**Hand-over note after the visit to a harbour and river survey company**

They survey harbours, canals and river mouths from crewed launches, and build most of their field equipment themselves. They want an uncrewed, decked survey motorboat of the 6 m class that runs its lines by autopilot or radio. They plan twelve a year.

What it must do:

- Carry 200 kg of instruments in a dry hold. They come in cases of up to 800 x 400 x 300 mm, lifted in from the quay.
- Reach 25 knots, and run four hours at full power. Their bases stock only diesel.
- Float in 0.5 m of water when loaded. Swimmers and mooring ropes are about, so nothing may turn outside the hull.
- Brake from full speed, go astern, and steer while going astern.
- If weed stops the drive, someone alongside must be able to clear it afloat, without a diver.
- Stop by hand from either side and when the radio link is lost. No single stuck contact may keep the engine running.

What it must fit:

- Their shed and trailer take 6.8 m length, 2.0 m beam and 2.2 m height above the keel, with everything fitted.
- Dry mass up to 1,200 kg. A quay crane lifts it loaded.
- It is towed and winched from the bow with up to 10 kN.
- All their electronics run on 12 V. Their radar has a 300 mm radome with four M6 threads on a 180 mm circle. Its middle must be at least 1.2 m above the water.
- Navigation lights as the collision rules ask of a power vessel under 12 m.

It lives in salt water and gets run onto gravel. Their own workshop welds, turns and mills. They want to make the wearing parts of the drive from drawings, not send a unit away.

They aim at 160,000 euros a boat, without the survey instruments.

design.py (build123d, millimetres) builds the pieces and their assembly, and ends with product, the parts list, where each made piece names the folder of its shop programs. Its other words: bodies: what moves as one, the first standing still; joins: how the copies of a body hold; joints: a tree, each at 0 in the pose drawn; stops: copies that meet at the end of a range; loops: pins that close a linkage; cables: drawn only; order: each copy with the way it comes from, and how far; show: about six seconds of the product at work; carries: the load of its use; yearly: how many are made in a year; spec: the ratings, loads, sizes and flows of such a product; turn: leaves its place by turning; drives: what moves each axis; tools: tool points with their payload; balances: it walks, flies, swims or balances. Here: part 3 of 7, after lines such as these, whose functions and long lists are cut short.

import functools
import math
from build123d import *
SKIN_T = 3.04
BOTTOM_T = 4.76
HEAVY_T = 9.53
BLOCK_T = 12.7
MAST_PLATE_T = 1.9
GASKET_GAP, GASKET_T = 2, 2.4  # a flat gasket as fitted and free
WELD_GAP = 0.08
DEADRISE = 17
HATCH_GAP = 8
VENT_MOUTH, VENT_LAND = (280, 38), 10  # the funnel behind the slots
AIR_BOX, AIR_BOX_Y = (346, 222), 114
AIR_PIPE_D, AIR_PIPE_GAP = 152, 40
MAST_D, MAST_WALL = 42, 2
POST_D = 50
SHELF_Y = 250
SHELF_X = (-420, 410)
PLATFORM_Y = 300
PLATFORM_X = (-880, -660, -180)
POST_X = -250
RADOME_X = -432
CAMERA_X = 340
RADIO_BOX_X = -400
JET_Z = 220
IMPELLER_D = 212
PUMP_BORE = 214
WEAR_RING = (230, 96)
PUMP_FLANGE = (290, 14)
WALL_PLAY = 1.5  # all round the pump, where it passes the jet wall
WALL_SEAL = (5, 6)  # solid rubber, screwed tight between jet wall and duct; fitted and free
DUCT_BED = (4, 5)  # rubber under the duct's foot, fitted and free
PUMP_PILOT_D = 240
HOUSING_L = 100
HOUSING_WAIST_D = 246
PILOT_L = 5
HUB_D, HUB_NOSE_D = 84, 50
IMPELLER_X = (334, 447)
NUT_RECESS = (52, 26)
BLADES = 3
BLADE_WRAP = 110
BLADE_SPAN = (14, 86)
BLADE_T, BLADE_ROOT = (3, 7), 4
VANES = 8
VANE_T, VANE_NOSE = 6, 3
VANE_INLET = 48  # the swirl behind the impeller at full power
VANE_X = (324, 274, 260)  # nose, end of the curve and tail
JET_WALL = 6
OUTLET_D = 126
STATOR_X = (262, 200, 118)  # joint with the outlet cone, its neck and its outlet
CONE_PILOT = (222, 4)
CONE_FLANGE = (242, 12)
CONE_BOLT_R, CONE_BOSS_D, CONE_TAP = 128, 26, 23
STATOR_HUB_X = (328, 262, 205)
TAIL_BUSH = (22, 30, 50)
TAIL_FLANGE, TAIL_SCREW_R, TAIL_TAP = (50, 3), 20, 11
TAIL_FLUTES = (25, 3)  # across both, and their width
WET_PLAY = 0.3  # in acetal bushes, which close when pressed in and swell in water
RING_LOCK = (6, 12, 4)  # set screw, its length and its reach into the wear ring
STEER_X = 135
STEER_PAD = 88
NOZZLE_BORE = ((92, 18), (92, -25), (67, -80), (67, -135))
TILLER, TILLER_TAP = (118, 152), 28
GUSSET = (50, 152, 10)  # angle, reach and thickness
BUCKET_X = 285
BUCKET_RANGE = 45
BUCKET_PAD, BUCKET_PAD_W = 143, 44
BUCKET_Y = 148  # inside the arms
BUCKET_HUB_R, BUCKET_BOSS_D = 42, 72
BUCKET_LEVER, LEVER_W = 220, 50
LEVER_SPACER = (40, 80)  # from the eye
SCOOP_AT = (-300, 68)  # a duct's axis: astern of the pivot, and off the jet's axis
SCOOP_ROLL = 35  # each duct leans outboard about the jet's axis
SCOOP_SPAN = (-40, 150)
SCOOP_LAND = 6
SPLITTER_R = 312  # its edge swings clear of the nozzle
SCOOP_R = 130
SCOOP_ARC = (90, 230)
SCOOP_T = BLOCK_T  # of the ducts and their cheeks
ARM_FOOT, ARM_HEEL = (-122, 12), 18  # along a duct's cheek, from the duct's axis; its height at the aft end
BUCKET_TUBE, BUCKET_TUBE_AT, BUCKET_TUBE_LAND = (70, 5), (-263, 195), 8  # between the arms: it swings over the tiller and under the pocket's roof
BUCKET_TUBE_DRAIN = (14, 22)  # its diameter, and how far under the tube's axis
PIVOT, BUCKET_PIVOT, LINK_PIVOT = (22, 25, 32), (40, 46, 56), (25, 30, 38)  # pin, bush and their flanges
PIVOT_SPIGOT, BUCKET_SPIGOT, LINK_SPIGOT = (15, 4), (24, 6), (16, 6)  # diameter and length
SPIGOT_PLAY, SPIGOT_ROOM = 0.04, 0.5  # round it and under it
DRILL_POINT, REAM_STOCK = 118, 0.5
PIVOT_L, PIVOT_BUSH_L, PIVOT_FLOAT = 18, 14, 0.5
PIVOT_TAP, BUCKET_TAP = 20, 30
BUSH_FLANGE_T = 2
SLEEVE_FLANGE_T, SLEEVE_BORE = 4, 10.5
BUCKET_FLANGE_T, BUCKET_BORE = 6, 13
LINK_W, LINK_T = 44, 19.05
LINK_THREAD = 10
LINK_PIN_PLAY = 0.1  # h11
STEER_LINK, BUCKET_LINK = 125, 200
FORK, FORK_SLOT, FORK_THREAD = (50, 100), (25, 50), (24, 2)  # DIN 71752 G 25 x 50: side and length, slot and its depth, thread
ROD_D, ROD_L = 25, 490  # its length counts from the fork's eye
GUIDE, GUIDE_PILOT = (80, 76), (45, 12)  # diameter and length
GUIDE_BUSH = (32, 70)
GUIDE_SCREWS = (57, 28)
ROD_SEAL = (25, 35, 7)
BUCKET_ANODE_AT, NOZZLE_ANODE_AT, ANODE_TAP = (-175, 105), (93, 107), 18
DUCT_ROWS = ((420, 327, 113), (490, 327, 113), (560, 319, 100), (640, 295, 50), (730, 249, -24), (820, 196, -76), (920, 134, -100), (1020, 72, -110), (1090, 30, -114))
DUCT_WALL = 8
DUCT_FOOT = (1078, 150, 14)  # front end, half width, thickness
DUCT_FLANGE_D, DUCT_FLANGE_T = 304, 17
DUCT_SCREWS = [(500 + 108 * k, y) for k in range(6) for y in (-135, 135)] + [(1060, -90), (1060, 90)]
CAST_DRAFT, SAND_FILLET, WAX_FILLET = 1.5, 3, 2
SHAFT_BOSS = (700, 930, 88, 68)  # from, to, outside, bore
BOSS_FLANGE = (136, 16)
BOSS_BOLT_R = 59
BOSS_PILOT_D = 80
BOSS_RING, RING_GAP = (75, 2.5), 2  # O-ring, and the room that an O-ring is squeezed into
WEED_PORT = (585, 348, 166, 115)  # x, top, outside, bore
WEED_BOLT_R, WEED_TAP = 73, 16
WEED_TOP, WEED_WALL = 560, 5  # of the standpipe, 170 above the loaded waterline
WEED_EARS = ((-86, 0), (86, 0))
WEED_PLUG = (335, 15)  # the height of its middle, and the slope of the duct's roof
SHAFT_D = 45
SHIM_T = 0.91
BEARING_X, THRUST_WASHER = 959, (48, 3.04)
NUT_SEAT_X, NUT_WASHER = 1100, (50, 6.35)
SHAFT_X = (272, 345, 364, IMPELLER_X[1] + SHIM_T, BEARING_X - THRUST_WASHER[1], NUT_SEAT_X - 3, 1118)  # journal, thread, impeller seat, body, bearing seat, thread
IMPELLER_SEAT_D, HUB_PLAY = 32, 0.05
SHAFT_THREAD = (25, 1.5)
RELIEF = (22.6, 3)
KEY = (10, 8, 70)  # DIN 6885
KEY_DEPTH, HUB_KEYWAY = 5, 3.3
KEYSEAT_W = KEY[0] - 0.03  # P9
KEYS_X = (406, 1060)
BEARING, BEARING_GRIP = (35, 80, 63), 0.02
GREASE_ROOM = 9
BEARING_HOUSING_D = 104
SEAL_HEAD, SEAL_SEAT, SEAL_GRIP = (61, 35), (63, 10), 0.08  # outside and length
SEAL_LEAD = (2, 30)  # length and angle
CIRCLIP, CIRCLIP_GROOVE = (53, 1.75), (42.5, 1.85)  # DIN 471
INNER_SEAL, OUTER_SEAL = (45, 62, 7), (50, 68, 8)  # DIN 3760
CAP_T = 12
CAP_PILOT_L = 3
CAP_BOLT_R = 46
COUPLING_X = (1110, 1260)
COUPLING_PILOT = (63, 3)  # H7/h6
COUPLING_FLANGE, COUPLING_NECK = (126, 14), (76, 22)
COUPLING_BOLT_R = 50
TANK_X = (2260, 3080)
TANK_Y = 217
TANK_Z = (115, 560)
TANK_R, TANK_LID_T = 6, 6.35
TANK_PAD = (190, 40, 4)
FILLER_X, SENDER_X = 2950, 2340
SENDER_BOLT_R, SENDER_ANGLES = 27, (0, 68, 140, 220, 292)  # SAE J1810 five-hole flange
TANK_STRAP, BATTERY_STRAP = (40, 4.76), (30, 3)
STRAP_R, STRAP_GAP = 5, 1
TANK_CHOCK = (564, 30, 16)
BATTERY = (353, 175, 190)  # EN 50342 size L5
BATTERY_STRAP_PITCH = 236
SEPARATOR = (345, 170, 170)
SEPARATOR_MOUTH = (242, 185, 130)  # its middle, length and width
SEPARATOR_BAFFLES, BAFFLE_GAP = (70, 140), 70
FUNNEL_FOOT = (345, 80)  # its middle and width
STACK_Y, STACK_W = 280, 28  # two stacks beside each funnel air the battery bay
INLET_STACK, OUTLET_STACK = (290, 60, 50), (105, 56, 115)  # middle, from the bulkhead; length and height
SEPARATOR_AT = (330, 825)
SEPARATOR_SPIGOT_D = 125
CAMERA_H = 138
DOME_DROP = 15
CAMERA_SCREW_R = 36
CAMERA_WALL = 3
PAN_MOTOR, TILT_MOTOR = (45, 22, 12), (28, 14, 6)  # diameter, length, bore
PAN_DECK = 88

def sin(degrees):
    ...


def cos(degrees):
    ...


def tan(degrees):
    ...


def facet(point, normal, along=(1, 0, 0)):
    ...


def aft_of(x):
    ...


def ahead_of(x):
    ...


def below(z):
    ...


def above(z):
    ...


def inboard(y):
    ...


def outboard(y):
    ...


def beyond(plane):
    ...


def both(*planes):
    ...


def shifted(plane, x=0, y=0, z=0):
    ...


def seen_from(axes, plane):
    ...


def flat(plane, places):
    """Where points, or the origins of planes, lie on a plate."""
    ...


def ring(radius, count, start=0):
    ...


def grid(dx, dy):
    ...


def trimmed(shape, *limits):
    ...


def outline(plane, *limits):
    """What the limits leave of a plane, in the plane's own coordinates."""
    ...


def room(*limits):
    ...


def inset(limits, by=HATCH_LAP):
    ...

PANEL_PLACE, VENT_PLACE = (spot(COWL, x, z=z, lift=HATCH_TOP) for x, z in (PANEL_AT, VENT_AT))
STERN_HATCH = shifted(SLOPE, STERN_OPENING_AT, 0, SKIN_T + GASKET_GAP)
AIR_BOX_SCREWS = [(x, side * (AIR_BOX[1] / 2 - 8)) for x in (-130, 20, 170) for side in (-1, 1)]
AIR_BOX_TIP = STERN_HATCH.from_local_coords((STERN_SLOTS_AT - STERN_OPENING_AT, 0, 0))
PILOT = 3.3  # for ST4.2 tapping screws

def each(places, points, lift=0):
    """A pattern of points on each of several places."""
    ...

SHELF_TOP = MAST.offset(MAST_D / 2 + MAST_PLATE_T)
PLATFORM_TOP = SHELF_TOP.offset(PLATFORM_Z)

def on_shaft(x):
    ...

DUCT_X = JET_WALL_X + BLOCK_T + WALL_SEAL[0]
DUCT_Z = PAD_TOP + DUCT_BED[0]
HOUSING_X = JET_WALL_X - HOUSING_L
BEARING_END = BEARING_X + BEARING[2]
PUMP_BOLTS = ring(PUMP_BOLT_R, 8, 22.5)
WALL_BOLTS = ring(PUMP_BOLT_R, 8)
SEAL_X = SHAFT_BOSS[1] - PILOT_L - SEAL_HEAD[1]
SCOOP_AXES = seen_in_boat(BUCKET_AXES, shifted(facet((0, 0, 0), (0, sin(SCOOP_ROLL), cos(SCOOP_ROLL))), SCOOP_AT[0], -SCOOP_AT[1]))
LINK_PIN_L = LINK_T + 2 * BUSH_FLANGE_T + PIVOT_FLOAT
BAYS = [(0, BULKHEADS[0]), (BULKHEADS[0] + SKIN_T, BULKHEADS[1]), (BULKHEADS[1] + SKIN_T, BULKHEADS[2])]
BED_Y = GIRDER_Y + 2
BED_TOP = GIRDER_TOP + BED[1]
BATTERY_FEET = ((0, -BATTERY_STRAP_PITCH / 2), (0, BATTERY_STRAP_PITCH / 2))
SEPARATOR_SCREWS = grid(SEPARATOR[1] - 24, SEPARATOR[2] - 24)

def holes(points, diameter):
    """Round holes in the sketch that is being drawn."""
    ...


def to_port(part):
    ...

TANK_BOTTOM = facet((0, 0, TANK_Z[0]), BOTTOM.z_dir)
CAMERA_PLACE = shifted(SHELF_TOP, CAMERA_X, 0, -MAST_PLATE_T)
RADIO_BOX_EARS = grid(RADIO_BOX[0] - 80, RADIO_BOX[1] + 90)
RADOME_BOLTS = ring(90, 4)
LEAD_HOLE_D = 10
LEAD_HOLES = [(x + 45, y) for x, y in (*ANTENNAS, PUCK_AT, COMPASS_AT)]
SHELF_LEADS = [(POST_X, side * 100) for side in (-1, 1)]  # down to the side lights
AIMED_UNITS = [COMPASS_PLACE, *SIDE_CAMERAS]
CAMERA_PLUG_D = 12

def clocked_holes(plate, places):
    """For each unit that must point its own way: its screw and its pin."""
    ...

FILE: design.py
def make_camera_shelf():
    with BuildPart() as plate:
        with BuildSketch():
            with Locations((SHELF_X[0] + 30, 0)):
                Rectangle(SHELF_X[1] - SHELF_X[0] - 27, 2 * SHELF_Y + 6, align=(Align.MIN, Align.CENTER))
            with Locations((-16, -SHELF_Y), (-16, SHELF_Y)):
                RectangleRounded(80, 56, 20, mode=Mode.SUBTRACT)
            holes([(POST_X, 0)], POST_D + 0.2)
            holes([(CAMERA_X, 0)], CAMERA_PLUG_D + 0.3)
            holes(SHELF_LEADS, LEAD_HOLE_D)
            holes(flat(SHELF_TOP, each([CAMERA_PLACE], ring(CAMERA_SCREW_R, 4, 45))), 4.5)
        extrude(amount=MAST_PLATE_T)
    return plate.part


def make_platform():
    tip, root, front = PLATFORM_X
    edge = PLATFORM_Y + MAST_D / 2
    with BuildPart() as plate:
        with BuildSketch() as plan:
            Polygon((tip - 30, 0), (root - 10, -edge), (front + 12, -edge), (front + 12, edge), (root - 10, edge), align=None)
            fillet(plan.vertices(), 20)
            holes([(RADOME_X, 0)], 20)
            holes(LEAD_HOLES, LEAD_HOLE_D)
            clocked_holes(PLATFORM_TOP, AIMED_UNITS)
            holes([(RADOME_X + x, y) for x, y in RADOME_BOLTS], 7)
            holes([(RADIO_BOX_X + x, y) for x, y in RADIO_BOX_EARS], 7)
        extrude(amount=MAST_PLATE_T)
    return plate.part


# The waterjet. Round pieces are drawn about z as (radius, z), with z forward
def turned(profile):
    with BuildPart() as part:
        with BuildSketch(Plane.XZ):
            Polygon(*profile, align=None)
        revolve(axis=Axis.Z)
    return part.part


def drill(plane, points, diameter, depth):
    """Holes down from a plane, in the piece that is being built."""
    with Locations(*each([plane], points)):
        Cylinder(diameter / 2, depth, align=(Align.CENTER, Align.CENTER, Align.MAX), mode=Mode.SUBTRACT)


def inside_corners(part):
    """The sharp hollow edges of a casting."""
    sides = {}
    for face in part.faces():
        for edge in face.edges():
            sides.setdefault(edge, []).append((face.normal_at(edge @ 0.5), edge % 0.5))
    return [edge for edge, ((normal, run), *others) in sides.items() if others and normal.cross(run).dot(others[0][0]) > sin(8)]


@functools.cache
def duct_body(wall=0):
    with BuildPart() as body:
        for x, top, bottom in DUCT_ROWS:
            with BuildSketch(facet((x, 0, (top + bottom) / 2), (1, 0, 0))):
                Ellipse((top - bottom) / 2 + 1.1 * wall + 0.01, PUMP_BORE / 2 + wall, rotation=90)
        loft()
    return body.part


def intake_mouth():
    return outline(below(DUCT_Z), duct_body().solid())


def drafted_slab(aft, fore, aft_draft=0, fore_draft=0):
    """All between two stations, drawn in toward both sides from the parting on the centre line."""
    lean = 200 * tan(CAST_DRAFT)
    with BuildPart() as slab:
        with BuildSketch():
            Polygon((aft + lean * aft_draft, -200), (fore - lean * fore_draft, -200), (fore, 0), (fore - lean * fore_draft, 200), (aft + lean * aft_draft, 200), (aft, 0), align=None)
        extrude(amount=500)
    return slab.part


def duct_blank(stock=0):
    """The outside of the duct, with stock on the faces that are machined. The mould parts on the centre line."""
    front, half, thick = DUCT_FOOT
    start, end, boss_d, _ = SHAFT_BOSS
    port_x, port_top, port_d, _ = WEED_PORT
    rise, raw = half * tan(CAST_DRAFT), bool(stock)
    aft, under = DUCT_X - stock - rise * raw, DUCT_Z - stock
    with BuildPart() as blank:
        add(duct_body(DUCT_WALL) & room(ahead_of(DUCT_X + 5), above(DUCT_Z + 5)))
        with BuildSketch(Plane.YZ):
            Polygon((-half, under), (0, under - rise * raw), (half, under), (half, DUCT_Z + thick), (0, DUCT_Z + thick + rise), (-half, DUCT_Z + thick), align=None)
        add(extrude(amount=2 * front, mode=Mode.PRIVATE) & drafted_slab(aft, front, raw, 1))
        for diameter, slab in ((DUCT_FLANGE_D, drafted_slab(aft, DUCT_X + DUCT_FLANGE_T + rise, raw, 1)),
                               (BOSS_FLANGE[0], drafted_slab(end - BOSS_FLANGE[1] - rise / 2, end + stock + rise * raw / 2, 1, raw))):
            add(Solid.make_cylinder(diameter / 2, front, on_shaft(0)) & slab)
        add(Solid.make_cylinder(boss_d / 2, end - start - 5, on_shaft(start)))
        crown = port_top + stock + rise * raw / 2
        add(Solid.make_cylinder(port_d / 2, 200, facet((port_x, 0, JET_Z + 20), (0, 0, 1))) & room(*both(facet((0, 0, crown), (0, -tan(CAST_DRAFT) * raw, 1)))))
        fillet(inside_corners(blank.part), SAND_FILLET)
    return blank.part


def duct_ways():
    """The shaft's way and the weed port, both cored."""
    return [Solid.make_cylinder(SHAFT_BOSS[3] / 2, 330, on_shaft(SHAFT_BOSS[0] - 30)), Solid.make_cylinder(WEED_PORT[3] / 2, 190, facet((WEED_PORT[0], 0, JET_Z), (0, 0, 1)))]


WEED_PLACE = facet((WEED_PORT[0], 0, WEED_PORT[1]), (0, 0, 1))
SPOT_FACE = (19.05, DUCT_Z + DUCT_FOOT[2] - 1)


def make_intake_duct():
    with BuildPart() as duct:
        add(duct_blank())
        add([duct_body(), *duct_ways()], mode=Mode.SUBTRACT)
        aft, fore = beyond(on_shaft(DUCT_X)), on_shaft(SHAFT_BOSS[1])
        drill(aft, [(0, 0)], PUMP_PILOT_D, PILOT_L)
        drill(aft, PUMP_BOLTS, 10, DUCT_FLANGE_T + 8)
        drill(aft, WALL_BOLTS, 8, DUCT_FLANGE_T + 8)
        drill(fore, [(0, 0)], BOSS_PILOT_D, PILOT_L + RING_GAP)
        drill(fore, ring(BOSS_BOLT_R, 4, 45), 8, BOSS_FLANGE[1] + 5)
        drill(WEED_PLACE, ring(WEED_BOLT_R, 4, 45), 6, WEED_TAP + 3)
        drill(below(SPOT_FACE[1]), DUCT_SCREWS, 9, DUCT_FOOT[2])
        drill(above(SPOT_FACE[1]), [(x, -y) for x, y in DUCT_SCREWS], SPOT_FACE[0], 6)
    return duct.part


def make_duct_gasket():
    with BuildPart() as gasket:
        with BuildSketch():
            with Locations((DUCT_X, 0)):
                Rectangle(DUCT_FOOT[0] - DUCT_X, 2 * DUCT_FOOT[1], align=(Align.MIN, Align.CENTER))
            add(intake_mouth(), mode=Mode.SUBTRACT)
            holes(DUCT_SCREWS, 9)
        extrude(amount=DUCT_BED[1])
    return gasket.part


def ring_plate(outside, bore, bolts, bolt_d, thickness):
    with BuildPart() as plate:
        with BuildSketch():
            Circle(outside / 2)
            if bore:
                holes([(0, 0)], bore)
            holes(bolts, bolt_d)
        extrude(amount=thickness)
    return plate.part


def make_pump_gasket():
    """Solid rubber, 50 Shore A; all sixteen bolts pass through it and keep it in place."""
    with BuildPart() as gasket:
        add(ring_plate(DUCT_FLANGE_D, PUMP_PILOT_D + 1, PUMP_BOLTS, 11, WALL_SEAL[1]))
        drill(below(WALL_SEAL[1]), WALL_BOLTS, 9, WALL_SEAL[1])
    return gasket.part

def make_weed_gasket():
    return ring_plate(WEED_PORT[2], WEED_PORT[3], ring(WEED_BOLT_R, 4, 45), 7, GASKET_T)


WEED_PIPE_D = WEED_PORT[3] + 2 * WEED_WALL
WEED_FOOT = WEED_PLACE.offset(GASKET_GAP)
WEED_RIM = facet((WEED_PORT[0], 0, WEED_TOP), (0, 0, 1))
WEED_COVER = WEED_RIM.offset(GASKET_GAP)
WEED_PIPE_L = WEED_TOP - WEED_FOOT.origin.Z - 2 * HEAVY_T
WEED_PLUG_PLACE = facet((WEED_PORT[0], 0, WEED_PLUG[0]), (sin(WEED_PLUG[1]), 0, cos(WEED_PLUG[1]))).offset(-BLOCK_T / 2)
WEED_STEM_PLACE = facet((WEED_PORT[0], BOTTOM_T / 2, 0), (0, -1, 0))


def make_weed_pipe_foot():
    return ring_plate(WEED_PORT[2], WEED_PORT[3], ring(WEED_BOLT_R, 4, 45), 7, HEAVY_T)


def make_weed_pipe():
    """Carries the port above the waterline, so that it can be opened afloat."""
    return make_ring(WEED_PORT[3], WEED_PIPE_D, WEED_PIPE_L)


def eared_plate(bore, screw, thickness):
    with BuildPart() as plate:
        with BuildSketch() as plan:
            Circle(WEED_PIPE_D / 2 + 5)
            SlotCenterToCenter(2 * WEED_EARS[1][0], 36)
            fillet(plan.vertices().filter_by(lambda v: abs(v.X) < WEED_PIPE_D / 2 + 4 and 1 < abs(v.Y) < 19), 15)
            if bore:
                holes([(0, 0)], bore)
            holes(WEED_EARS, screw)
        extrude(amount=thickness)
    return plate.part


def make_weed_pipe_rim():
    return eared_plate(WEED_PORT[3], 8, HEAVY_T)


def make_weed_cover_gasket():
    return eared_plate(WEED_PORT[3], 9, GASKET_T)


def make_weed_cover():
    return eared_plate(0, 9, HEAVY_T)


def make_weed_stem():
    with BuildPart() as plate:
        with BuildSketch():
            add(outline(WEED_STEM_PLACE, ahead_of(WEED_PORT[0] - 25), aft_of(WEED_PORT[0] + 25), WEED_COVER, beyond(WEED_PLUG_PLACE.offset(BLOCK_T))))
        extrude(amount=BOTTOM_T)
    return plate.part


def make_weed_plug():
    """Hangs from the cover and carries the pump's anode, which closes the port flush with the duct's roof."""
    return ring_plate(WEED_PORT[3] - 3, 0, [(0, 0)], 8, BLOCK_T)


def broken(profile, *corners, size=0.5):
    """A profile with a chamfer at each of the listed corners."""
    points = []
    for k, point in enumerate(map(Vector, profile)):
        sides = (profile[k - 1], profile[(k + 1) % len(profile)])
        points += [tuple(point + (Vector(side) - point).normalized() * size)[:2] for side in sides] if k in corners else [profile[k]]
    return points


def housing_profile():
    """Its pilot passes the jet wall and seats, metal to metal, on the floor of the duct's recess."""
    bore, seat, waist, rim, pilot = (d / 2 for d in (PUMP_BORE, WEAR_RING[0], HOUSING_WAIST_D, PUMP_FLANGE[0], PUMP_PILOT_D - 0.1))
    thick, front, end = PUMP_FLANGE[1], HOUSING_L - 2 * WALL_PLAY, DUCT_X + PILOT_L - HOUSING_X
    return broken([(seat, 0), (rim, 0), (rim, thick), (waist, thick), (waist, front), (pilot, front), (pilot, end), (bore, end), (bore, HOUSING_L), (seat, HOUSING_L)], 0, 1, 6, size=1)


def ring_locks(diameter, z=HOUSING_L / 2):
    """Above and below, two set screws keep the wear ring from turning when the cold shrinks it."""
    return [facet((0, side * diameter / 2, z), (0, side, 0)) for side in (-1, 1)]


HOUSING_TAPS, RING_DIMPLES = ring_locks(HOUSING_WAIST_D), ring_locks(WEAR_RING[0], WEAR_RING[1] - HOUSING_L / 2)
WAIST_T, DIMPLE = (HOUSING_WAIST_D - WEAR_RING[0]) / 2, (RING_LOCK[0] + 0.5, RING_LOCK[2] + 1)


def make_impeller_housing():
    with BuildPart() as housing:
        add(turned(housing_profile()))
        drill(below(PUMP_FLANGE[1]), PUMP_BOLTS, 11, PUMP_FLANGE[1])
        for place in HOUSING_TAPS:
            drill(place, [(0, 0)], RING_LOCK[0], WAIST_T + 1)
    return housing.part


def wear_ring_profile():
    bore, outside, length = PUMP_BORE / 2, WEAR_RING[0] / 2 + 0.04, WEAR_RING[1]
    return broken([(bore, 0), (outside, 0), (outside, length), (bore, length)], 0, 2, size=1)


def make_wear_ring():
    with BuildPart() as liner:
        add(turned(wear_ring_profile()))
        for place in RING_DIMPLES:
            drill(place.offset(1), [(0, 0)], DIMPLE[0], DIMPLE[1] + 1)
    return liner.part


def impeller_hub(bore=IMPELLER_SEAT_D):
    length, recess = IMPELLER_X[1] - IMPELLER_X[0], NUT_RECESS
    return [(recess[0] / 2, 0), (HUB_D / 2, 0), (HUB_D / 2, BLADE_SPAN[1] + 6), (HUB_NOSE_D / 2, length), (bore / 2, length), (bore / 2, recess[1]), (recess[0] / 2 - 2, recess[1]), (recess[0] / 2, recess[1] - 2)]


def blade_rows():
    """From the trailing to the leading edge: angle, place along the axis and thickness. The pitch falls toward the leading edge."""
    thin, thick = BLADE_T
    shares = [k / 10 for k in range(11)]
    return [(BLADE_WRAP * s, BLADE_SPAN[0] + (BLADE_SPAN[1] - BLADE_SPAN[0]) * s * (1.2 - 0.2 * s), thin + (thick - thin) * 4 * s * (1 - s)) for s in shares]


def radial(angle):
    return Plane(origin=(0, 0, 0), x_dir=(cos(angle), sin(angle), 0), z_dir=(sin(angle), -cos(angle), 0))


def impeller_blade(stock=0):
    tip = IMPELLER_D / 2 + stock
    with BuildPart() as blade:
        for angle, z, thick in blade_rows():
            with BuildSketch(radial(angle)):
                with BuildLine():
                    for side in (-1, 1):
                        flank = Line((tip, z + side * thick * 0.4), (HUB_D / 2 + BLADE_ROOT, z + side * thick * 0.7))
                        root = TangentArc(flank @ 1, (HUB_D / 2 - 0.4, z + side * (thick * 0.7 + 0.8 * BLADE_ROOT)), tangent=flank % 1)
                        Line(root @ 1, (HUB_D / 2 - 4, z))
                    Line(flank @ 0, (tip, z - thick * 0.4))
                make_face()
        loft()
    return blade.part


def keyway(bore, length):
    """The keyway of a hub, DIN 6885, in the piece that is being built."""
    Box(bore / 2 + HUB_KEYWAY, KEY[0], length, align=(Align.MIN, Align.CENTER, Align.MIN), mode=Mode.SUBTRACT)


def make_impeller():
    # It is balanced to G6.3 on a mandrel after turning
    blade = impeller_blade()
    with BuildPart() as impeller:
        add(turned(broken(impeller_hub(), 4)))
        with PolarLocations(0, BLADES):
            add(blade)
        keyway(IMPELLER_SEAT_D, IMPELLER_X[1] - IMPELLER_X[0])
    return impeller.part


def make_impeller_shim():
    return ring_plate(HUB_NOSE_D - 2, IMPELLER_SEAT_D + 0.5, [], 0, SHIM_T)


def make_thrust_washer():
    """Spreads the jet's thrust from the shaft's shoulder over the bearing's inner ring."""
    return ring_plate(THRUST_WASHER[0], BEARING[0] + 0.5, [], 0, THRUST_WASHER[1])


def make_nut_washer():
    """Bridges the coupling's bore and keyway under the shaft nut."""
    return ring_plate(NUT_WASHER[0], SHAFT_THREAD[0] + 0.5, [], 0, NUT_WASHER[1])


JOINT_Z, NECK_Z, OUTLET_Z = (x - HOUSING_X for x in STATOR_X)
CONE_BOLTS = ring(CONE_BOLT_R, 4, 45)
VANE_PLANES = [facet((0, 0, 0), (cos(angle), sin(angle), 0), (-sin(angle), cos(angle), 0)) for angle in range(0, 360, 360 // VANES)]


def vane_camber():
    """From the nose to where the vane runs straight: three places on its middle line, each with its normal. x points with the swirl."""
    nose, straight, _ = (x - HOUSING_X for x in VANE_X)
    radius = (nose - straight) / sin(VANE_INLET)
    centre = Vector(-radius * (1 + cos(VANE_INLET)) / 2, straight)
    return [(centre + normal * radius, normal) for normal in (Vector(cos(VANE_INLET * share), sin(VANE_INLET * share)) for share in (1, 0.5, 0))]


def vanes(section):
    """A section drawn from the hub out to the bowl at each vane's place, in the piece that is being built."""
    with BuildSketch(*(plane.offset(HUB_D / 2 - 7) for plane in VANE_PLANES), mode=Mode.PRIVATE) as roots:
        add(section)
    for root, plane in zip(roots.sketch.faces(), VANE_PLANES):
        extrude(root, amount=(PUMP_BORE - HUB_D) / 2 + 9.5, dir=plane.z_dir)


def vane_section():
    camber, tail = vane_camber(), VANE_X[2] - HOUSING_X
    back, face = ([point + normal * side * thick / 2 for (point, normal), thick in zip(camber, (VANE_NOSE, 0.9 * VANE_T, VANE_T))] for side in (1, -1))
    with BuildSketch() as section:
        with BuildLine():
            ThreePointArc(*back)
            Polyline(back[2], (back[2].X, tail), (back[2].X - VANE_NOSE, tail), face[2])
            ThreePointArc(*face)
            ThreePointArc(face[0], camber[0][0] + Vector(-sin(VANE_INLET), cos(VANE_INLET)) * VANE_NOSE / 2, back[0])
        make_face()
    return section.sketch


def stator_hub(bore=TAIL_BUSH[1], stock=0):
    front, shoulder, tip = (x - HOUSING_X for x in STATOR_HUB_X)
    floor = front - TAIL_BUSH[2]
    return [(bore / 2, front), (HUB_D / 2, front), (HUB_D / 2, shoulder), (10, tip), (4, tip), (4, floor - 12), (12, floor - 12), (12, floor + stock), (bore / 2, floor + stock)]


def stator_blank(stock=0):
    """Bowl, hub and vanes, which meet the swirl edge on and turn it straight; pads for the bucket and bosses for the outlet cone. Water leaves the tail bush through the hub's tip."""
    bore, rim, thick, wall = PUMP_BORE / 2, PUMP_FLANGE[0] / 2, PUMP_FLANGE[1], PUMP_BORE / 2 + JET_WALL
    pilot, pilot_l = WEAR_RING[0] / 2 - 0.05 + stock, HOUSING_L - WEAR_RING[1]
    spigot, joint, end = CONE_PILOT[0] / 2 - 0.05 + stock, JOINT_Z - stock, JOINT_Z - CONE_PILOT[1] - stock
    section = vane_section()
    with BuildPart() as stator:
        add(turned([(bore, pilot_l), (bore, end), (spigot, end), (spigot, joint), (wall, joint), (wall, -thick), (rim, -thick), (rim, stock), (pilot, stock), (pilot, pilot_l)]))
        with BuildSketch(Plane.XY.offset(-thick)):
            with PolarLocations(CONE_BOLT_R, len(CONE_BOLTS), 45):
                Circle(CONE_BOSS_D / 2)
                Rectangle(CONE_BOLT_R - bore - 3, CONE_BOSS_D, align=(Align.MAX, Align.CENTER))
        extrude(amount=joint + thick)
        with BuildSketch(Plane.XY.offset(-thick)):
            with PolarLocations(BUCKET_PAD, 2):
                Rectangle(BUCKET_PAD - bore - 3, BUCKET_PAD_W, align=(Align.MAX, Align.CENTER))
        extrude(amount=BUCKET_X - HOUSING_X - BUCKET_PIVOT[0] / 2 - 1 + thick)
        fillet([edge for edge in inside_corners(stator.part) if abs((edge % 0.5).Z) > 0.5], WAX_FILLET)
        add(turned(stator_hub(TAIL_BUSH[1] - 2 * stock, stock)))
        vanes(section)
    return stator.part


def cone_blank(stock=0):
    """From the stator down to the jet's outlet, with pads for the steering pivots."""
    bore, outlet, rim, seat = PUMP_BORE / 2, OUTLET_D / 2, CONE_FLANGE[0] / 2, CONE_PILOT[0] / 2 - stock
    front, floor, back = JOINT_Z + stock, JOINT_Z - CONE_PILOT[1], JOINT_Z - CONE_FLANGE[1]
    with BuildPart() as cone:
        add(turned([(seat, front), (seat, floor + stock), (bore, floor + stock), (bore, floor), (outlet, NECK_Z), (outlet, OUTLET_Z), (outlet + JET_WALL, OUTLET_Z), (outlet + JET_WALL, NECK_Z - 2),
                    (bore + 1.5, back), (rim, back), (rim, front)]))
        with BuildSketch(Plane.XY.offset(back)):
            with PolarLocations(CONE_BOLT_R, len(CONE_BOLTS), 45):
                Circle(CONE_BOSS_D / 2)
                Rectangle(CONE_BOLT_R - seat - 3, CONE_BOSS_D, align=(Align.MAX, Align.CENTER))
        extrude(amount=front - back)
        for side in (-1, 1):
            with BuildSketch(Plane.YZ):
                Polygon(*((side * r, z) for r, z in ((outlet + 3, OUTLET_Z), (STEER_PAD, OUTLET_Z), (STEER_PAD, NECK_Z + 29), (outlet + 3, NECK_Z))), align=None)
            extrude(amount=13, both=True)
        fillet([edge for edge in inside_corners(cone.part) if abs((edge % 0.5).Z) > 0.99], WAX_FILLET)
    return cone.part


STEER_PADS = [facet((0, side * STEER_PAD, STEER_X - HOUSING_X), (0, side, 0)) for side in (-1, 1)]
BUCKET_PADS = [facet((side * BUCKET_PAD, 0, BUCKET_X - HOUSING_X), (side, 0, 0)) for side in (-1, 1)]
HUB_FACE, TAIL_SCREWS = below(STATOR_HUB_X[0] - HOUSING_X), ring(TAIL_SCREW_R, 2, 90)


CONE_JOINT = above(JOINT_Z)


def pin_seat(pad, spigot, thread, depth):
    """The bore for a pivot's spigot, which ends in the drill's point, and the tapped hole under it, in the piece that is being built."""
    reamed, drilled, floor = spigot[0] / 2, (spigot[0] - REAM_STOCK) / 2, -spigot[1] - SPIGOT_ROOM
    add(pad.location * turned([(0, 0), (0, floor - drilled / tan(DRILL_POINT / 2)), (drilled, floor), (reamed, floor), (reamed, 0)]), mode=Mode.SUBTRACT)
    drill(pad, [(0, 0)], thread, depth)


def make_stator():
    with BuildPart() as stator:
        add(stator_blank())
        drill(Plane.XY, PUMP_BOLTS, 11, PUMP_FLANGE[1])
        drill(HUB_FACE, TAIL_SCREWS, 4, TAIL_TAP)
        drill(CONE_JOINT, CONE_BOLTS, 10, CONE_TAP)
        for pad in BUCKET_PADS:
            pin_seat(pad, BUCKET_SPIGOT, 12, BUCKET_TAP)
    return stator.part


def make_outlet_cone():
    with BuildPart() as cone:
        add(cone_blank())
        drill(below(JOINT_Z), CONE_BOLTS, 11, CONE_FLANGE[1])
        for pad in STEER_PADS:
            pin_seat(pad, PIVOT_SPIGOT, 10, PIVOT_TAP)
    return cone.part


def tail_bush_profile():
    bore, outside, rim, length = TAIL_BUSH[0] / 2, TAIL_BUSH[1] / 2 + 0.04, TAIL_FLANGE[0] / 2, 1 - TAIL_BUSH[2]
    return broken([(bore, length), (outside, length), (outside, 0), (rim, 0), (rim, TAIL_FLANGE[1]), (bore, TAIL_FLANGE[1])], 1, 5)


def make_tail_bush():
    """Screwed to the stator's hub by its flange; two flutes lead water along the journal."""
    with BuildPart() as bush:
        add(turned(tail_bush_profile()))
        drill(below(TAIL_FLANGE[1]), TAIL_SCREWS, 4.5, TAIL_FLANGE[1])
        Box(*TAIL_FLUTES, 2 * TAIL_BUSH[2], mode=Mode.SUBTRACT)
    return bush.part


def nozzle_blank():
    mouth, boss = NOZZLE_BORE[0], STEER_PAD + PIVOT_L
    y, z = TILLER
    with BuildPart() as nozzle:
        add(turned([*NOZZLE_BORE, *((r + JET_WALL, z) for r, z in reversed(NOZZLE_BORE))]))
        for side in (-1, 1):
            with BuildSketch(facet((0, side * boss, 0), (0, side, 0))):
                Rectangle(2 * mouth[1] + 4, 2 * mouth[1])
            extrude(amount=mouth[0] + 1 - boss)
        with BuildSketch(Plane.XY.offset(mouth[1])):
            Polygon((72, 62), (y + 15, z - 26), (y + 15, z), (y - 15, z), (y - 15, z - 12), (42, 85), (60, 73), align=None)
        extrude(amount=-mouth[1] - 14, dir=(0, 0, 1))
        with BuildSketch(radial(GUSSET[0])):
            (knee, knee_z), (throat, throat_z) = ((r + JET_WALL / 2, z) for r, z in NOZZLE_BORE[1:3])
            Polygon((knee, -10), (GUSSET[1], -10), (GUSSET[1], -20), (throat + 12, throat_z - 8), (throat, throat_z - 8), (throat, throat_z), (knee, knee_z), align=None)
        extrude(amount=GUSSET[2] / 2, both=True)
        fillet(inside_corners(nozzle.part), WAX_FILLET)
    return nozzle.part


TILLER_TOP, TILLER_FRONT = facet((*TILLER, 0), (0, 1, 0)), below(NOZZLE_BORE[0][1])


def make_steering_nozzle():
    boss = STEER_PAD + PIVOT_L
    with BuildPart() as nozzle:
        add(nozzle_blank())
        drill(facet((0, boss, 0), (0, 1, 0)), [(0, 0)], PIVOT[1], 2 * boss)
        pin_seat(TILLER_TOP, LINK_SPIGOT, LINK_THREAD, TILLER_TAP)
        drill(TILLER_FRONT, [NOZZLE_ANODE_AT], 8, ANODE_TAP)
    return nozzle.part


def bush_profile(size, length, ease=0):
    bore, outside, rim = (size[0] + ease) / 2, size[1] / 2 + 0.04, size[2] / 2
    return broken([(bore, -length), (outside, -length), (outside, 0), (rim, 0), (rim, BUSH_FLANGE_T), (bore, BUSH_FLANGE_T)], 1)


def pin_profile(size, play, length, spigot, hole, flange_t):
    """A screw draws its shoulder onto the pad, at z = 0; its spigot takes the shear."""
    bore, foot, outside, rim = hole / 2, (spigot[0] - SPIGOT_PLAY) / 2, (size[0] - play) / 2, size[2] / 2
    return broken([(bore, -spigot[1]), (foot, -spigot[1]), (foot, 0), (outside, 0), (outside, length), (rim, length), (rim, length + flange_t), (bore, length + flange_t)], 1, 3, size=0.3)


BUCKET_HUB_L = BLOCK_T + HEAVY_T
SLEEVE_L, BUCKET_PIVOT_L = (length + BUSH_FLANGE_T + PIVOT_FLOAT for length in (PIVOT_L, BUCKET_Y - BUCKET_PAD + BUCKET_HUB_L))


def pivot_bush_profile():
    return bush_profile(PIVOT, PIVOT_BUSH_L)


def make_pivot_bush():
    return turned(pivot_bush_profile())


def bucket_bush_profile():
    return bush_profile(BUCKET_PIVOT, BUCKET_HUB_L)


def make_bucket_bush():
    return turned(bucket_bush_profile())


def link_bush_profile():
    return bush_profile(LINK_PIVOT, LINK_T / 2 - 0.125, WET_PLAY - LINK_PIN_PLAY)


def make_link_bush():
    """One is pressed into each side of a link's eye."""
    return turned(link_bush_profile())


def pivot_sleeve_profile():
    return pin_profile(PIVOT, WET_PLAY, SLEEVE_L, PIVOT_SPIGOT, SLEEVE_BORE, SLEEVE_FLANGE_T)


def make_pivot_sleeve():
    return turned(pivot_sleeve_profile())


def bucket_pivot_profile():
    return pin_profile(BUCKET_PIVOT, WET_PLAY, BUCKET_PIVOT_L, BUCKET_SPIGOT, BUCKET_BORE, BUCKET_FLANGE_T)


def make_bucket_pivot():
    return turned(bucket_pivot_profile())


def link_pin_profile():
    return pin_profile(LINK_PIVOT, LINK_PIN_PLAY, LINK_PIN_L, LINK_SPIGOT, SLEEVE_BORE, SLEEVE_FLANGE_T)


def make_link_pin():
    """Stands in the nozzle's tiller."""
    return turned(link_pin_profile())


GUIDE_BUSH_Z = ROD_SEAL[2] - GUIDE_PILOT[1]
GUIDE_WEEP = facet((0, -GUIDE[0] / 2, GUIDE_BUSH_Z + GUIDE_BUSH[1] + 3.5), (0, -1, 0))


def rod_guide_profile():
    seal, bore, pilot, rim, nose = ROD_SEAL[1] / 2, GUIDE_BUSH[0] / 2, GUIDE_PILOT[0] / 2, GUIDE[0] / 2, -GUIDE_PILOT[1]
    return broken([(seal, nose), (pilot, nose), (pilot, 0), (rim, 0), (rim, GUIDE[1]), (bore, GUIDE[1]), (bore, GUIDE_BUSH_Z), (seal, GUIDE_BUSH_Z)], 0, 1, 4, 5)


def make_rod_guide():
    """Holds a push rod's seal and a long bush, which takes the link's side load off the actuator. What passes the seal leaves by the weep hole."""
    with BuildPart() as guide:
        add(turned(rod_guide_profile()))
        drill(below(GUIDE[1]), grid(*GUIDE_SCREWS), 9, GUIDE[1])
        drill(GUIDE_WEEP, [(0, 0)], 4, GUIDE[0] / 2)
    return guide.part


def guide_bush_profile():
    bore, outside, length = (ROD_D + WET_PLAY) / 2, GUIDE_BUSH[0] / 2 + 0.04, GUIDE_BUSH[1]
    return broken([(bore, 0), (outside, 0), (outside, length), (bore, length)], 0, 1, 2, 3)


def make_guide_bush():
    return turned(guide_bush_profile())


# The bucket is drawn lowered, about its pivot, with x forward and y up. A splitter parts the jet between two ducts, which send it forward, down and outboard
SCOOP_RIM = SCOOP_R + SCOOP_T + SCOOP_LAND
LEVER_EYE = (-BUCKET_LEVER * sin(BUCKET_RANGE / 2), BUCKET_LEVER * cos(BUCKET_RANGE / 2))


def make_bucket_arm():
    """Its aft end stands on a duct's cheek. A hole vents the cross tube, and drains it while the bucket is raised."""
    foot = (SCOOP_SPAN[1] + SCOOP_T + WELD_GAP - BUCKET_Y * cos(SCOOP_ROLL)) / sin(SCOOP_ROLL)
    aft, fore = (SCOOP_AT[0] + x for x in ARM_FOOT)
    tube, rim, up = Vector(BUCKET_TUBE_AT), BUCKET_TUBE[0] / 2 + BUCKET_TUBE_LAND, Vector(-sin(BUCKET_RANGE), cos(BUCKET_RANGE))
    with BuildSketch() as plan:
        with Locations(Rotation(0, 0, 135)):
            Circle(BUCKET_HUB_R)
        with Locations(LEVER_EYE):
            Circle(LEVER_W / 2 + 5)
        with Locations(tube):
            Circle(rim)
    with BuildPart() as plate:
        with BuildSketch():
            make_hull([*plan.edges(), Edge.make_line((fore, foot), tube)])
            Polygon((aft, foot), (fore, foot), tube, tube + up * rim, (aft, foot + ARM_HEEL), align=None)
            holes([(0, 0)], BUCKET_PIVOT[1])
            holes([LEVER_EYE], LINK_PIVOT[0])
            holes([BUCKET_ANODE_AT], 8)
            holes([tube - up * BUCKET_TUBE_DRAIN[1]], BUCKET_TUBE_DRAIN[0])
        extrude(amount=BLOCK_T)
    return plate.part


def make_bucket_tube():
    """Only the starboard arm is driven; this tube takes the port arm round with it."""
    return make_ring(BUCKET_TUBE[0] - 2 * BUCKET_TUBE[1], BUCKET_TUBE[0], 2 * BUCKET_Y)


def make_bucket_boss():
    """Lengthens an arm's bore; the two are bored together after welding."""
    return ring_plate(BUCKET_BOSS_D, BUCKET_PIVOT[1], [], 0, HEAVY_T)


def make_lever_spacer():
    """Its origin is the lever's eye, and x runs toward the pivot."""
    with BuildPart() as bar:
        block((LEVER_SPACER[0], -LEVER_W / 2, 0), (LEVER_SPACER[1], LEVER_W / 2, FORK_SLOT[0]))
    return bar.part


def make_lever_cheek():
    """With the spacer it makes the starboard arm's lever a fork."""
    with BuildPart() as plate:
        with BuildSketch():
            Circle(LEVER_W / 2)
            Rectangle(LEVER_SPACER[1] - 5, LEVER_W, align=(Align.MIN, Align.CENTER))
            holes([(0, 0)], LINK_PIVOT[0])
        extrude(amount=BLOCK_T)
    return plate.part


def make_bucket_scoop():
    """Rolled, and mitred to the splitter. Its upper lip meets the jet's edge at a tangent."""
    radius, (start, end) = SCOOP_R + SCOOP_T, SCOOP_ARC
    arc = Edge.make_circle(radius, Plane.XY.offset(SCOOP_SPAN[0]), start, end)
    back = trimmed(Face.extrude(arc, (0, 0, SCOOP_SPAN[1] - SCOOP_SPAN[0])), seen_from(SCOOP_AXES, outboard(BOTTOM_T / 2 + WELD_GAP))).face()
    with BuildPart() as plate:
        thicken(back, SCOOP_T)
    return plate.part


def make_port_bucket_scoop():
    return to_port(make_bucket_scoop())


def make_bucket_cheek():
    """Covers half of the scoop's edge; the weld fills the open corner."""
    start, end = SCOOP_ARC
    with BuildPart() as plate:
        with BuildSketch():
            with BuildLine():
                back = CenterArc((0, 0), SCOOP_R + SCOOP_T / 2, start - 3, end - start + 6)
                Polyline(back @ 1, (8, 0), back @ 0)
            make_face()
        extrude(amount=SCOOP_T)
    return plate.part


def make_bucket_splitter():
    centre = (SCOOP_AT[0], -SCOOP_AT[1] / cos(SCOOP_ROLL))
    with BuildPart() as plate:
        with BuildSketch():
            with Locations(centre):
                Ellipse(SCOOP_RIM, SCOOP_RIM / cos(SCOOP_ROLL))
                Rectangle(2 * SCOOP_RIM, 2 * SCOOP_RIM, align=(Align.MAX, Align.MIN), mode=Mode.INTERSECT)
            holes([(0, 0)], 2 * SPLITTER_R)
        extrude(amount=BOTTOM_T)
    return plate.part


def link(length):
    with BuildPart() as plate:
        with BuildSketch():
            SlotCenterPoint((length / 2, 0), (0, 0), LINK_W)
            holes([(0, 0), (length, 0)], LINK_PIVOT[1])
        extrude(amount=LINK_T)
    return plate.part


def make_steering_link():
    return link(STEER_LINK)


def make_bucket_link():
    return link(BUCKET_LINK)


def shaft_profile():
    """The seal's head slides on from ahead and is set by a circlip."""
    tail, thread, seat, body, bearing, nose, end, hub, clip = (x - SHAFT_X[0] for x in (*SHAFT_X, BEARING_END, SEAL_X))
    journal, major, relief, impeller, outside, groove = (d / 2 for d in (TAIL_BUSH[0] - WET_PLAY, SHAFT_THREAD[0], RELIEF[0], IMPELLER_SEAT_D - HUB_PLAY, SHAFT_D, CIRCLIP_GROOVE[0]))
    inner, coupling = (BEARING[0] + BEARING_GRIP) / 2, (BEARING[0] - HUB_PLAY) / 2
    return broken([(0, tail), (journal, tail), (journal, thread), (major, thread), (major, seat - RELIEF[1]), (relief, seat - RELIEF[1]), (relief, seat), (impeller, seat), (impeller, body),
                   (outside - SEAL_LEAD[0] * tan(SEAL_LEAD[1]), body), (outside, body + SEAL_LEAD[0]),
                   (outside, clip - CIRCLIP_GROOVE[1]), (groove, clip - CIRCLIP_GROOVE[1]), (groove, clip), (outside, clip),
                   (outside, bearing), (inner, bearing), (inner, hub - 1), (coupling, hub), (coupling, nose),
                   (relief, nose), (relief, nose + RELIEF[1]), (major, nose + RELIEF[1]), (major, end), (0, end)], 1, 3, 7, 15, 19, 23, size=1)


KEY_SEATS = [facet((d / 2 - KEY_DEPTH, 0, x - SHAFT_X[0]), (1, 0, 0), (0, 0, 1)) for d, x in zip((IMPELLER_SEAT_D, BEARING[0]), KEYS_X)]


def make_pump_shaft():
    with BuildPart() as shaft:
        add(turned(shaft_profile()))
        with BuildSketch(*KEY_SEATS):
            SlotOverall(KEY[2], KEYSEAT_W)
        extrude(amount=KEY[1], mode=Mode.SUBTRACT)
    return shaft.part


INNER_SEAL_X = BEARING_X - GREASE_ROOM - INNER_SEAL[2]
SEAT_FLOOR = SEAL_SEAT[1] - PILOT_L


def bearing_housing_profile():
    start = SHAFT_BOSS[1]
    seal, bearing, end = INNER_SEAL_X - start, BEARING_X - start, BEARING_END + CAP_PILOT_L - start
    chamber, way, lip, shoulder, seat = (d / 2 for d in (SEAL_SEAT[0], SHAFT_D + 4, INNER_SEAL[1], BEARING[1] - 10, BEARING[1]))
    pilot, rim, body = (d / 2 for d in (BOSS_PILOT_D - 0.1, BOSS_FLANGE[0], BEARING_HOUSING_D))
    return broken([(chamber, -PILOT_L), (pilot, -PILOT_L), (pilot, 0), (rim, 0), (rim, PUMP_FLANGE[1]), (body, PUMP_FLANGE[1]), (body, end), (seat, end), (seat, bearing), (shoulder, bearing),
                   (shoulder, seal + INNER_SEAL[2]), (lip, seal + INNER_SEAL[2]), (lip, seal), (way, seal), (way, SEAT_FLOOR), (chamber, SEAT_FLOOR)], 0, 1, 6, 7, 11)


WEEP_HOLE = facet((0, -BOSS_FLANGE[0] / 2, SEAT_FLOOR + 4), (0, -1, 0))
GREASE_HOLE = facet((0, BEARING_HOUSING_D / 2, BEARING_X - GREASE_ROOM / 2 - SHAFT_BOSS[1]), (0, 1, 0))
GREASE_WALL = (BEARING_HOUSING_D - BEARING[1] + 10) / 2


def make_bearing_housing():
    with BuildPart() as housing:
        add(turned(bearing_housing_profile()))
        drill(Plane.XY.offset(PUMP_FLANGE[1]), ring(BOSS_BOLT_R, 4, 45), 9, PUMP_FLANGE[1])
        drill(Plane.XY.offset(BEARING_END + CAP_PILOT_L - SHAFT_BOSS[1]), ring(CAP_BOLT_R, 4), 6, 16)
        drill(WEEP_HOLE, [(0, 0)], 6, BOSS_FLANGE[0] / 2)
        drill(GREASE_HOLE, [(0, 0)], 6, GREASE_WALL + 1)
    return housing.part


def bearing_cap_profile():
    inside, pilot, rim, seal = (d / 2 for d in (OUTER_SEAL[1] - 3, BEARING[1] - 0.1, BEARING_HOUSING_D, OUTER_SEAL[1]))
    floor = CAP_T - OUTER_SEAL[2]
    return broken([(inside, -CAP_PILOT_L), (pilot, -CAP_PILOT_L), (pilot, 0), (rim, 0), (rim, CAP_T), (seal, CAP_T), (seal, floor), (inside, floor)], 1, 4, 5)


def make_bearing_cap():
    with BuildPart() as cap:
        add(turned(bearing_cap_profile()))
        drill(Plane.XY.offset(CAP_T), ring(CAP_BOLT_R, 4), 6.6, CAP_T)
    return cap.part


def coupling_profile():
    length = COUPLING_X[0] - BEARING_END
    bore, nose, hub, neck, rim = (d / 2 for d in (BEARING[0], BEARING[0] + 11, OUTER_SEAL[0], COUPLING_NECK[0], COUPLING_FLANGE[0]))
    pilot, floor, back, step = COUPLING_PILOT[0] / 2, NUT_SEAT_X - BEARING_END, length - COUPLING_FLANGE[1], length - COUPLING_NECK[1]
    return broken([(bore, 0), (nose, 0), (nose, 2), (hub, 6), (hub, step), (neck, step), (neck, back), (rim, back), (rim, length), (pilot, length), (pilot, floor), (bore, floor)], 0, 5, 7, 8, 9)


def make_coupling_flange():
    length = COUPLING_X[0] - BEARING_END
    with BuildPart() as hub:
        add(turned(coupling_profile()))
        drill(Plane.XY.offset(length), ring(COUPLING_BOLT_R, 4, 45), 10, COUPLING_FLANGE[1])
        keyway(BEARING[0], NUT_SEAT_X - BEARING_END)
    return hub.part


def bent_strip(corners, radius, thickness, width):
    """Sheet folded along x; corners are the (y, z) of its middle line."""
    with BuildPart() as strip:
        with BuildSketch(Plane.YZ):
            with BuildLine() as middle:
                FilletPolyline(*corners, radius=radius + thickness / 2)
            trace(line_width=thickness)
        extrude(amount=width / 2, both=True)
    return strip.part


TANK_L = TANK_X[1] - TANK_X[0]
TANK_PLACE = facet((sum(TANK_X) / 2, 0, 0), (0, 0, 1))
TANK_LID_Z = TANK_Z[1] + TANK_LID_T


def make_tank_shell():
    y, keel = TANK_Y + SKIN_T / 2, TANK_Z[0] - SKIN_T / 2 / cos(DEADRISE)
    chine = keel + y * tan(DEADRISE)
    return bent_strip([(-y, TANK_Z[1]), (-y, chine), (0, keel), (y, chine), (y, TANK_Z[1])], TANK_R, SKIN_T, TANK_L)


def tank_section():
    with BuildSketch() as section:
        add(outline(aft_of(0), below(TANK_Z[1]), *inset(both(inboard(TANK_Y), TANK_BOTTOM), 0.1)))
        fillet(section.vertices().sort_by(Axis.Y)[:3], TANK_R)
    return section.sketch


def make_tank_end():
    with BuildPart() as plate:
        with BuildSketch():
            add(tank_section())
        extrude(amount=SKIN_T)
    return plate.part


def make_tank_baffle():
    with BuildPart() as plate:
        with BuildSketch():
            add(tank_section())
            holes([(0, TANK_Z[0]), (-TANK_Y, TANK_Z[1]), (TANK_Y, TANK_Z[1])], 90)
            holes([(x, 360 + z) for x, z in grid(200, 160)], 70)
        extrude(amount=SKIN_T)
    return plate.part


FILLER_PLACE, SENDER_PLACE = (facet((x, 0, TANK_LID_Z), (0, 0, 1)) for x in (FILLER_X, SENDER_X))
SENDER_BOLTS = [(SENDER_BOLT_R * cos(angle), SENDER_BOLT_R * sin(angle)) for angle in SENDER_ANGLES]


def make_tank_lid():
    with BuildPart() as plate:
        with BuildSketch():
            Rectangle(TANK_L, 2 * TANK_Y + SKIN_T)
            holes(flat(TANK_PLACE, [FILLER_PLACE, SENDER_PLACE]), 40)
            holes(flat(TANK_PLACE, each([SENDER_PLACE], SENDER_BOLTS)), 5)
        extrude(amount=TANK_LID_T)
    return plate.part


def make_sender_gasket():
    return ring_plate(70, 40, SENDER_BOLTS, 5.5, GASKET_T)

def make_tank_chock():
    """Across the beds, ahead of the tank and behind it."""
    length, width, height = TANK_CHOCK
    with BuildPart() as bar:
        with BuildSketch(Plane.XZ):
            Rectangle(width, height, align=(Align.CENTER, Align.MIN))
        extrude(amount=length / 2, both=True)
    return bar.part


def make_strap_pad():
    with BuildPart() as pad:
        with BuildSketch():
            RectangleRounded(TANK_PAD[1], TANK_PAD[0] - 20, 4)
        extrude(amount=TANK_PAD[2])
    return pad.part


def strap(width, thickness, half_width, height, pitch, bolt_d):
    """A hat of stainless strip over a pad, screwed down at both feet."""
    mid = thickness / 2
    y, top, toe = half_width + STRAP_GAP + mid, height + TANK_PAD[2] + mid, pitch / 2 + 14
    with BuildPart() as band:
        add(bent_strip([(-toe, mid), (-y, mid), (-y, top), (y, top), (y, mid), (toe, mid)], STRAP_R, thickness, width))
        drill(Plane.XY.offset(thickness), [(0, -pitch / 2), (0, pitch / 2)], bolt_d, thickness)
    return band.part


def make_tank_strap():
    return strap(*TANK_STRAP, TANK_Y + SKIN_T, TANK_LID_Z - BED_TOP, 2 * BED_Y, 9)


def make_battery_tray():
    with BuildPart() as plate:
        with BuildSketch():
            RectangleRounded(BATTERY[0] + 36, BATTERY_STRAP_PITCH + 28, 20)
            RectangleRounded(BATTERY[0] + 0.6, BATTERY[1] + 0.6, 6, mode=Mode.SUBTRACT)
            holes(BATTERY_FEET, 6)
        extrude(amount=HEAVY_T)
    return plate.part


def make_battery_strap():
    return strap(*BATTERY_STRAP, BATTERY[1] / 2, BATTERY[2] - HEAVY_T, BATTERY_STRAP_PITCH, 7)


SEPARATOR_DRAIN = facet((0, -SEPARATOR[2] / 2, sum(SEPARATOR_BAFFLES) / 2), (0, -1, 0))
BARB_L = 25


def make_air_separator():
    """Hangs under an air inlet. Air turns round two baffles to the spigot; spray drops out through the drain. z runs forward, y up."""
    length, width, height = SEPARATOR
    wall = CAMERA_WALL
    with BuildPart() as box:
        with BuildSketch():
            RectangleRounded(width, height, 10)
        extrude(amount=length)
        with BuildSketch(Plane.XY.offset(wall)):
            RectangleRounded(width - 2 * wall, height - 2 * wall, 10 - wall)
        extrude(amount=length - 2 * wall, mode=Mode.SUBTRACT)
        with Locations((0, height / 2, SEPARATOR_MOUTH[0])):
            Box(SEPARATOR_MOUTH[2], 4 * wall, SEPARATOR_MOUTH[1], mode=Mode.SUBTRACT)
        with Locations((0, height / 2, OUTLET_STACK[0])):
            Box(SEPARATOR_MOUTH[2], 4 * wall, OUTLET_STACK[1], mode=Mode.SUBTRACT)
        with Locations(*((0, side * BAFFLE_GAP / 2, z) for side, z in zip((-1, 1), SEPARATOR_BAFFLES))):
            Box(width - 2 * wall, height - BAFFLE_GAP - 2 * wall, wall)
        with Locations(*SEPARATOR_SCREWS):
            Box(20, 20, 14, align=(Align.CENTER, Align.CENTER, Align.MIN))
        Cylinder(SEPARATOR_SPIGOT_D / 2, 30, align=(Align.CENTER, Align.CENTER, Align.MAX))
        with Locations(SEPARATOR_DRAIN):
            Cylinder(BILGE_D / 2, BARB_L, align=(Align.CENTER, Align.CENTER, Align.MIN))
        drill(Plane.XY.offset(wall), [(0, 0)], SEPARATOR_SPIGOT_D - 2 * wall, 40)
        drill(beyond(Plane.XY), SEPARATOR_SCREWS, PILOT, 14)
        drill(SEPARATOR_DRAIN.offset(BARB_L), [(0, 0)], BILGE_D - 5, BARB_L + wall)
    return box.part


VENT_SEAT = VENT_PLACE.offset(-HATCH_GAP - SKIN_T)
FUNNEL_PLACE = facet((BAYS[1][0] + SEPARATOR_MOUTH[0], -SEPARATOR_AT[0], SEPARATOR_AT[1] + SEPARATOR[2] / 2), (0, 0, 1))


def make_air_funnel():
    """Takes all six slots of an inlet down into the separator; the hatch shuts on the sponge round its mouth.
    The low stack lets fresh air into the battery bay. The tall one vents the bay's top behind the first baffle, where the engine's draught sucks."""
    wall, (middle, length, width) = CAMERA_WALL, SEPARATOR_MOUTH
    foot, seat = shifted(Plane.XY, 0, SEPARATOR_AT[0] - FUNNEL_FOOT[0], wall), seen_from(FUNNEL_PLACE, VENT_SEAT)
    with BuildPart() as funnel:
        block((OUTLET_STACK[0] - OUTLET_STACK[1] / 2 - 10 - middle, -width / 2 - 10, 0), (length / 2 + 10, width / 2 + 10, wall))
        for along, size, height in (INLET_STACK, OUTLET_STACK):
            with Locations((along - middle, SEPARATOR_AT[0] - STACK_Y)):
                Box(size + 2 * wall, STACK_W + 2 * wall, height, align=UP)
                Box(size, STACK_W, height, align=UP, mode=Mode.SUBTRACT)
        for side, land, mode in ((wall + 1, VENT_LAND, Mode.ADD), (0, 0, Mode.SUBTRACT)):
            with BuildSketch(foot):
                Rectangle(length + 2 * side, FUNNEL_FOOT[1] + 2 * side)
            with BuildSketch(seat):
                Rectangle(*(size + 2 * land for size in VENT_MOUTH))
            loft(ruled=True, mode=mode)
        with BuildSketch(foot):
            Rectangle(length, FUNNEL_FOOT[1])
        extrude(amount=-wall, mode=Mode.SUBTRACT)
    return funnel.part


def make_port_air_funnel():
    return to_port(make_air_funnel())


AIR_BOXES = [facet(AIR_BOX_TIP + (0, side * AIR_BOX_Y, 0), (0, 0, 1)) for side in (-1, 1)]
AIR_PIPE_X = AIR_BOX[0] - AIR_PIPE_D / 2 - 8


def make_air_box():
    """Under the stern hatch's slots. Air passes over the rim of its standpipe; water runs back along its level floor and out by the slots."""
    (length, width), wall = AIR_BOX, CAMERA_WALL
    lid = seen_from(facet(AIR_BOX_TIP, (0, 0, 1)), STERN_HATCH)
    with BuildPart() as pipe:
        rod(AIR_PIPE_D, (AIR_PIPE_X, 0, -wall - 30), (AIR_PIPE_X, 0, length))
        split(bisect_by=lid.offset(-AIR_PIPE_GAP), keep=Keep.BOTTOM)
    with BuildPart() as box:
        block((-wall, -width / 2, -wall), (length, width / 2, length))
        block((-wall, wall - width / 2, 0), (length - wall, width / 2 - wall, length), mode=Mode.SUBTRACT)
        split(bisect_by=lid, keep=Keep.BOTTOM)
        add(pipe.part)
        rod(AIR_PIPE_D - 2 * wall, (AIR_PIPE_X, 0, -length), (AIR_PIPE_X, 0, length), Mode.SUBTRACT)
        with Locations(*each([lid], AIR_BOX_SCREWS)):
            Cylinder(7, 16, align=(Align.CENTER, Align.CENTER, Align.MAX))
        drill(lid, AIR_BOX_SCREWS, PILOT, 13)
    return box.part


# The camera hangs from the shelf: z = 0 is the shelf's underside
CAMERA_CENTRE_Z = -CAMERA_H - DOME_DROP
PAN_FACE_Z = -PAN_DECK - PAN_MOTOR[1]
PAN_SCREWS, TILT_SCREWS = ((-16, 0), (16, 0)), ((-9, 0), (9, 0))
PAN_LEADS = ((0, 15), (0, -15))
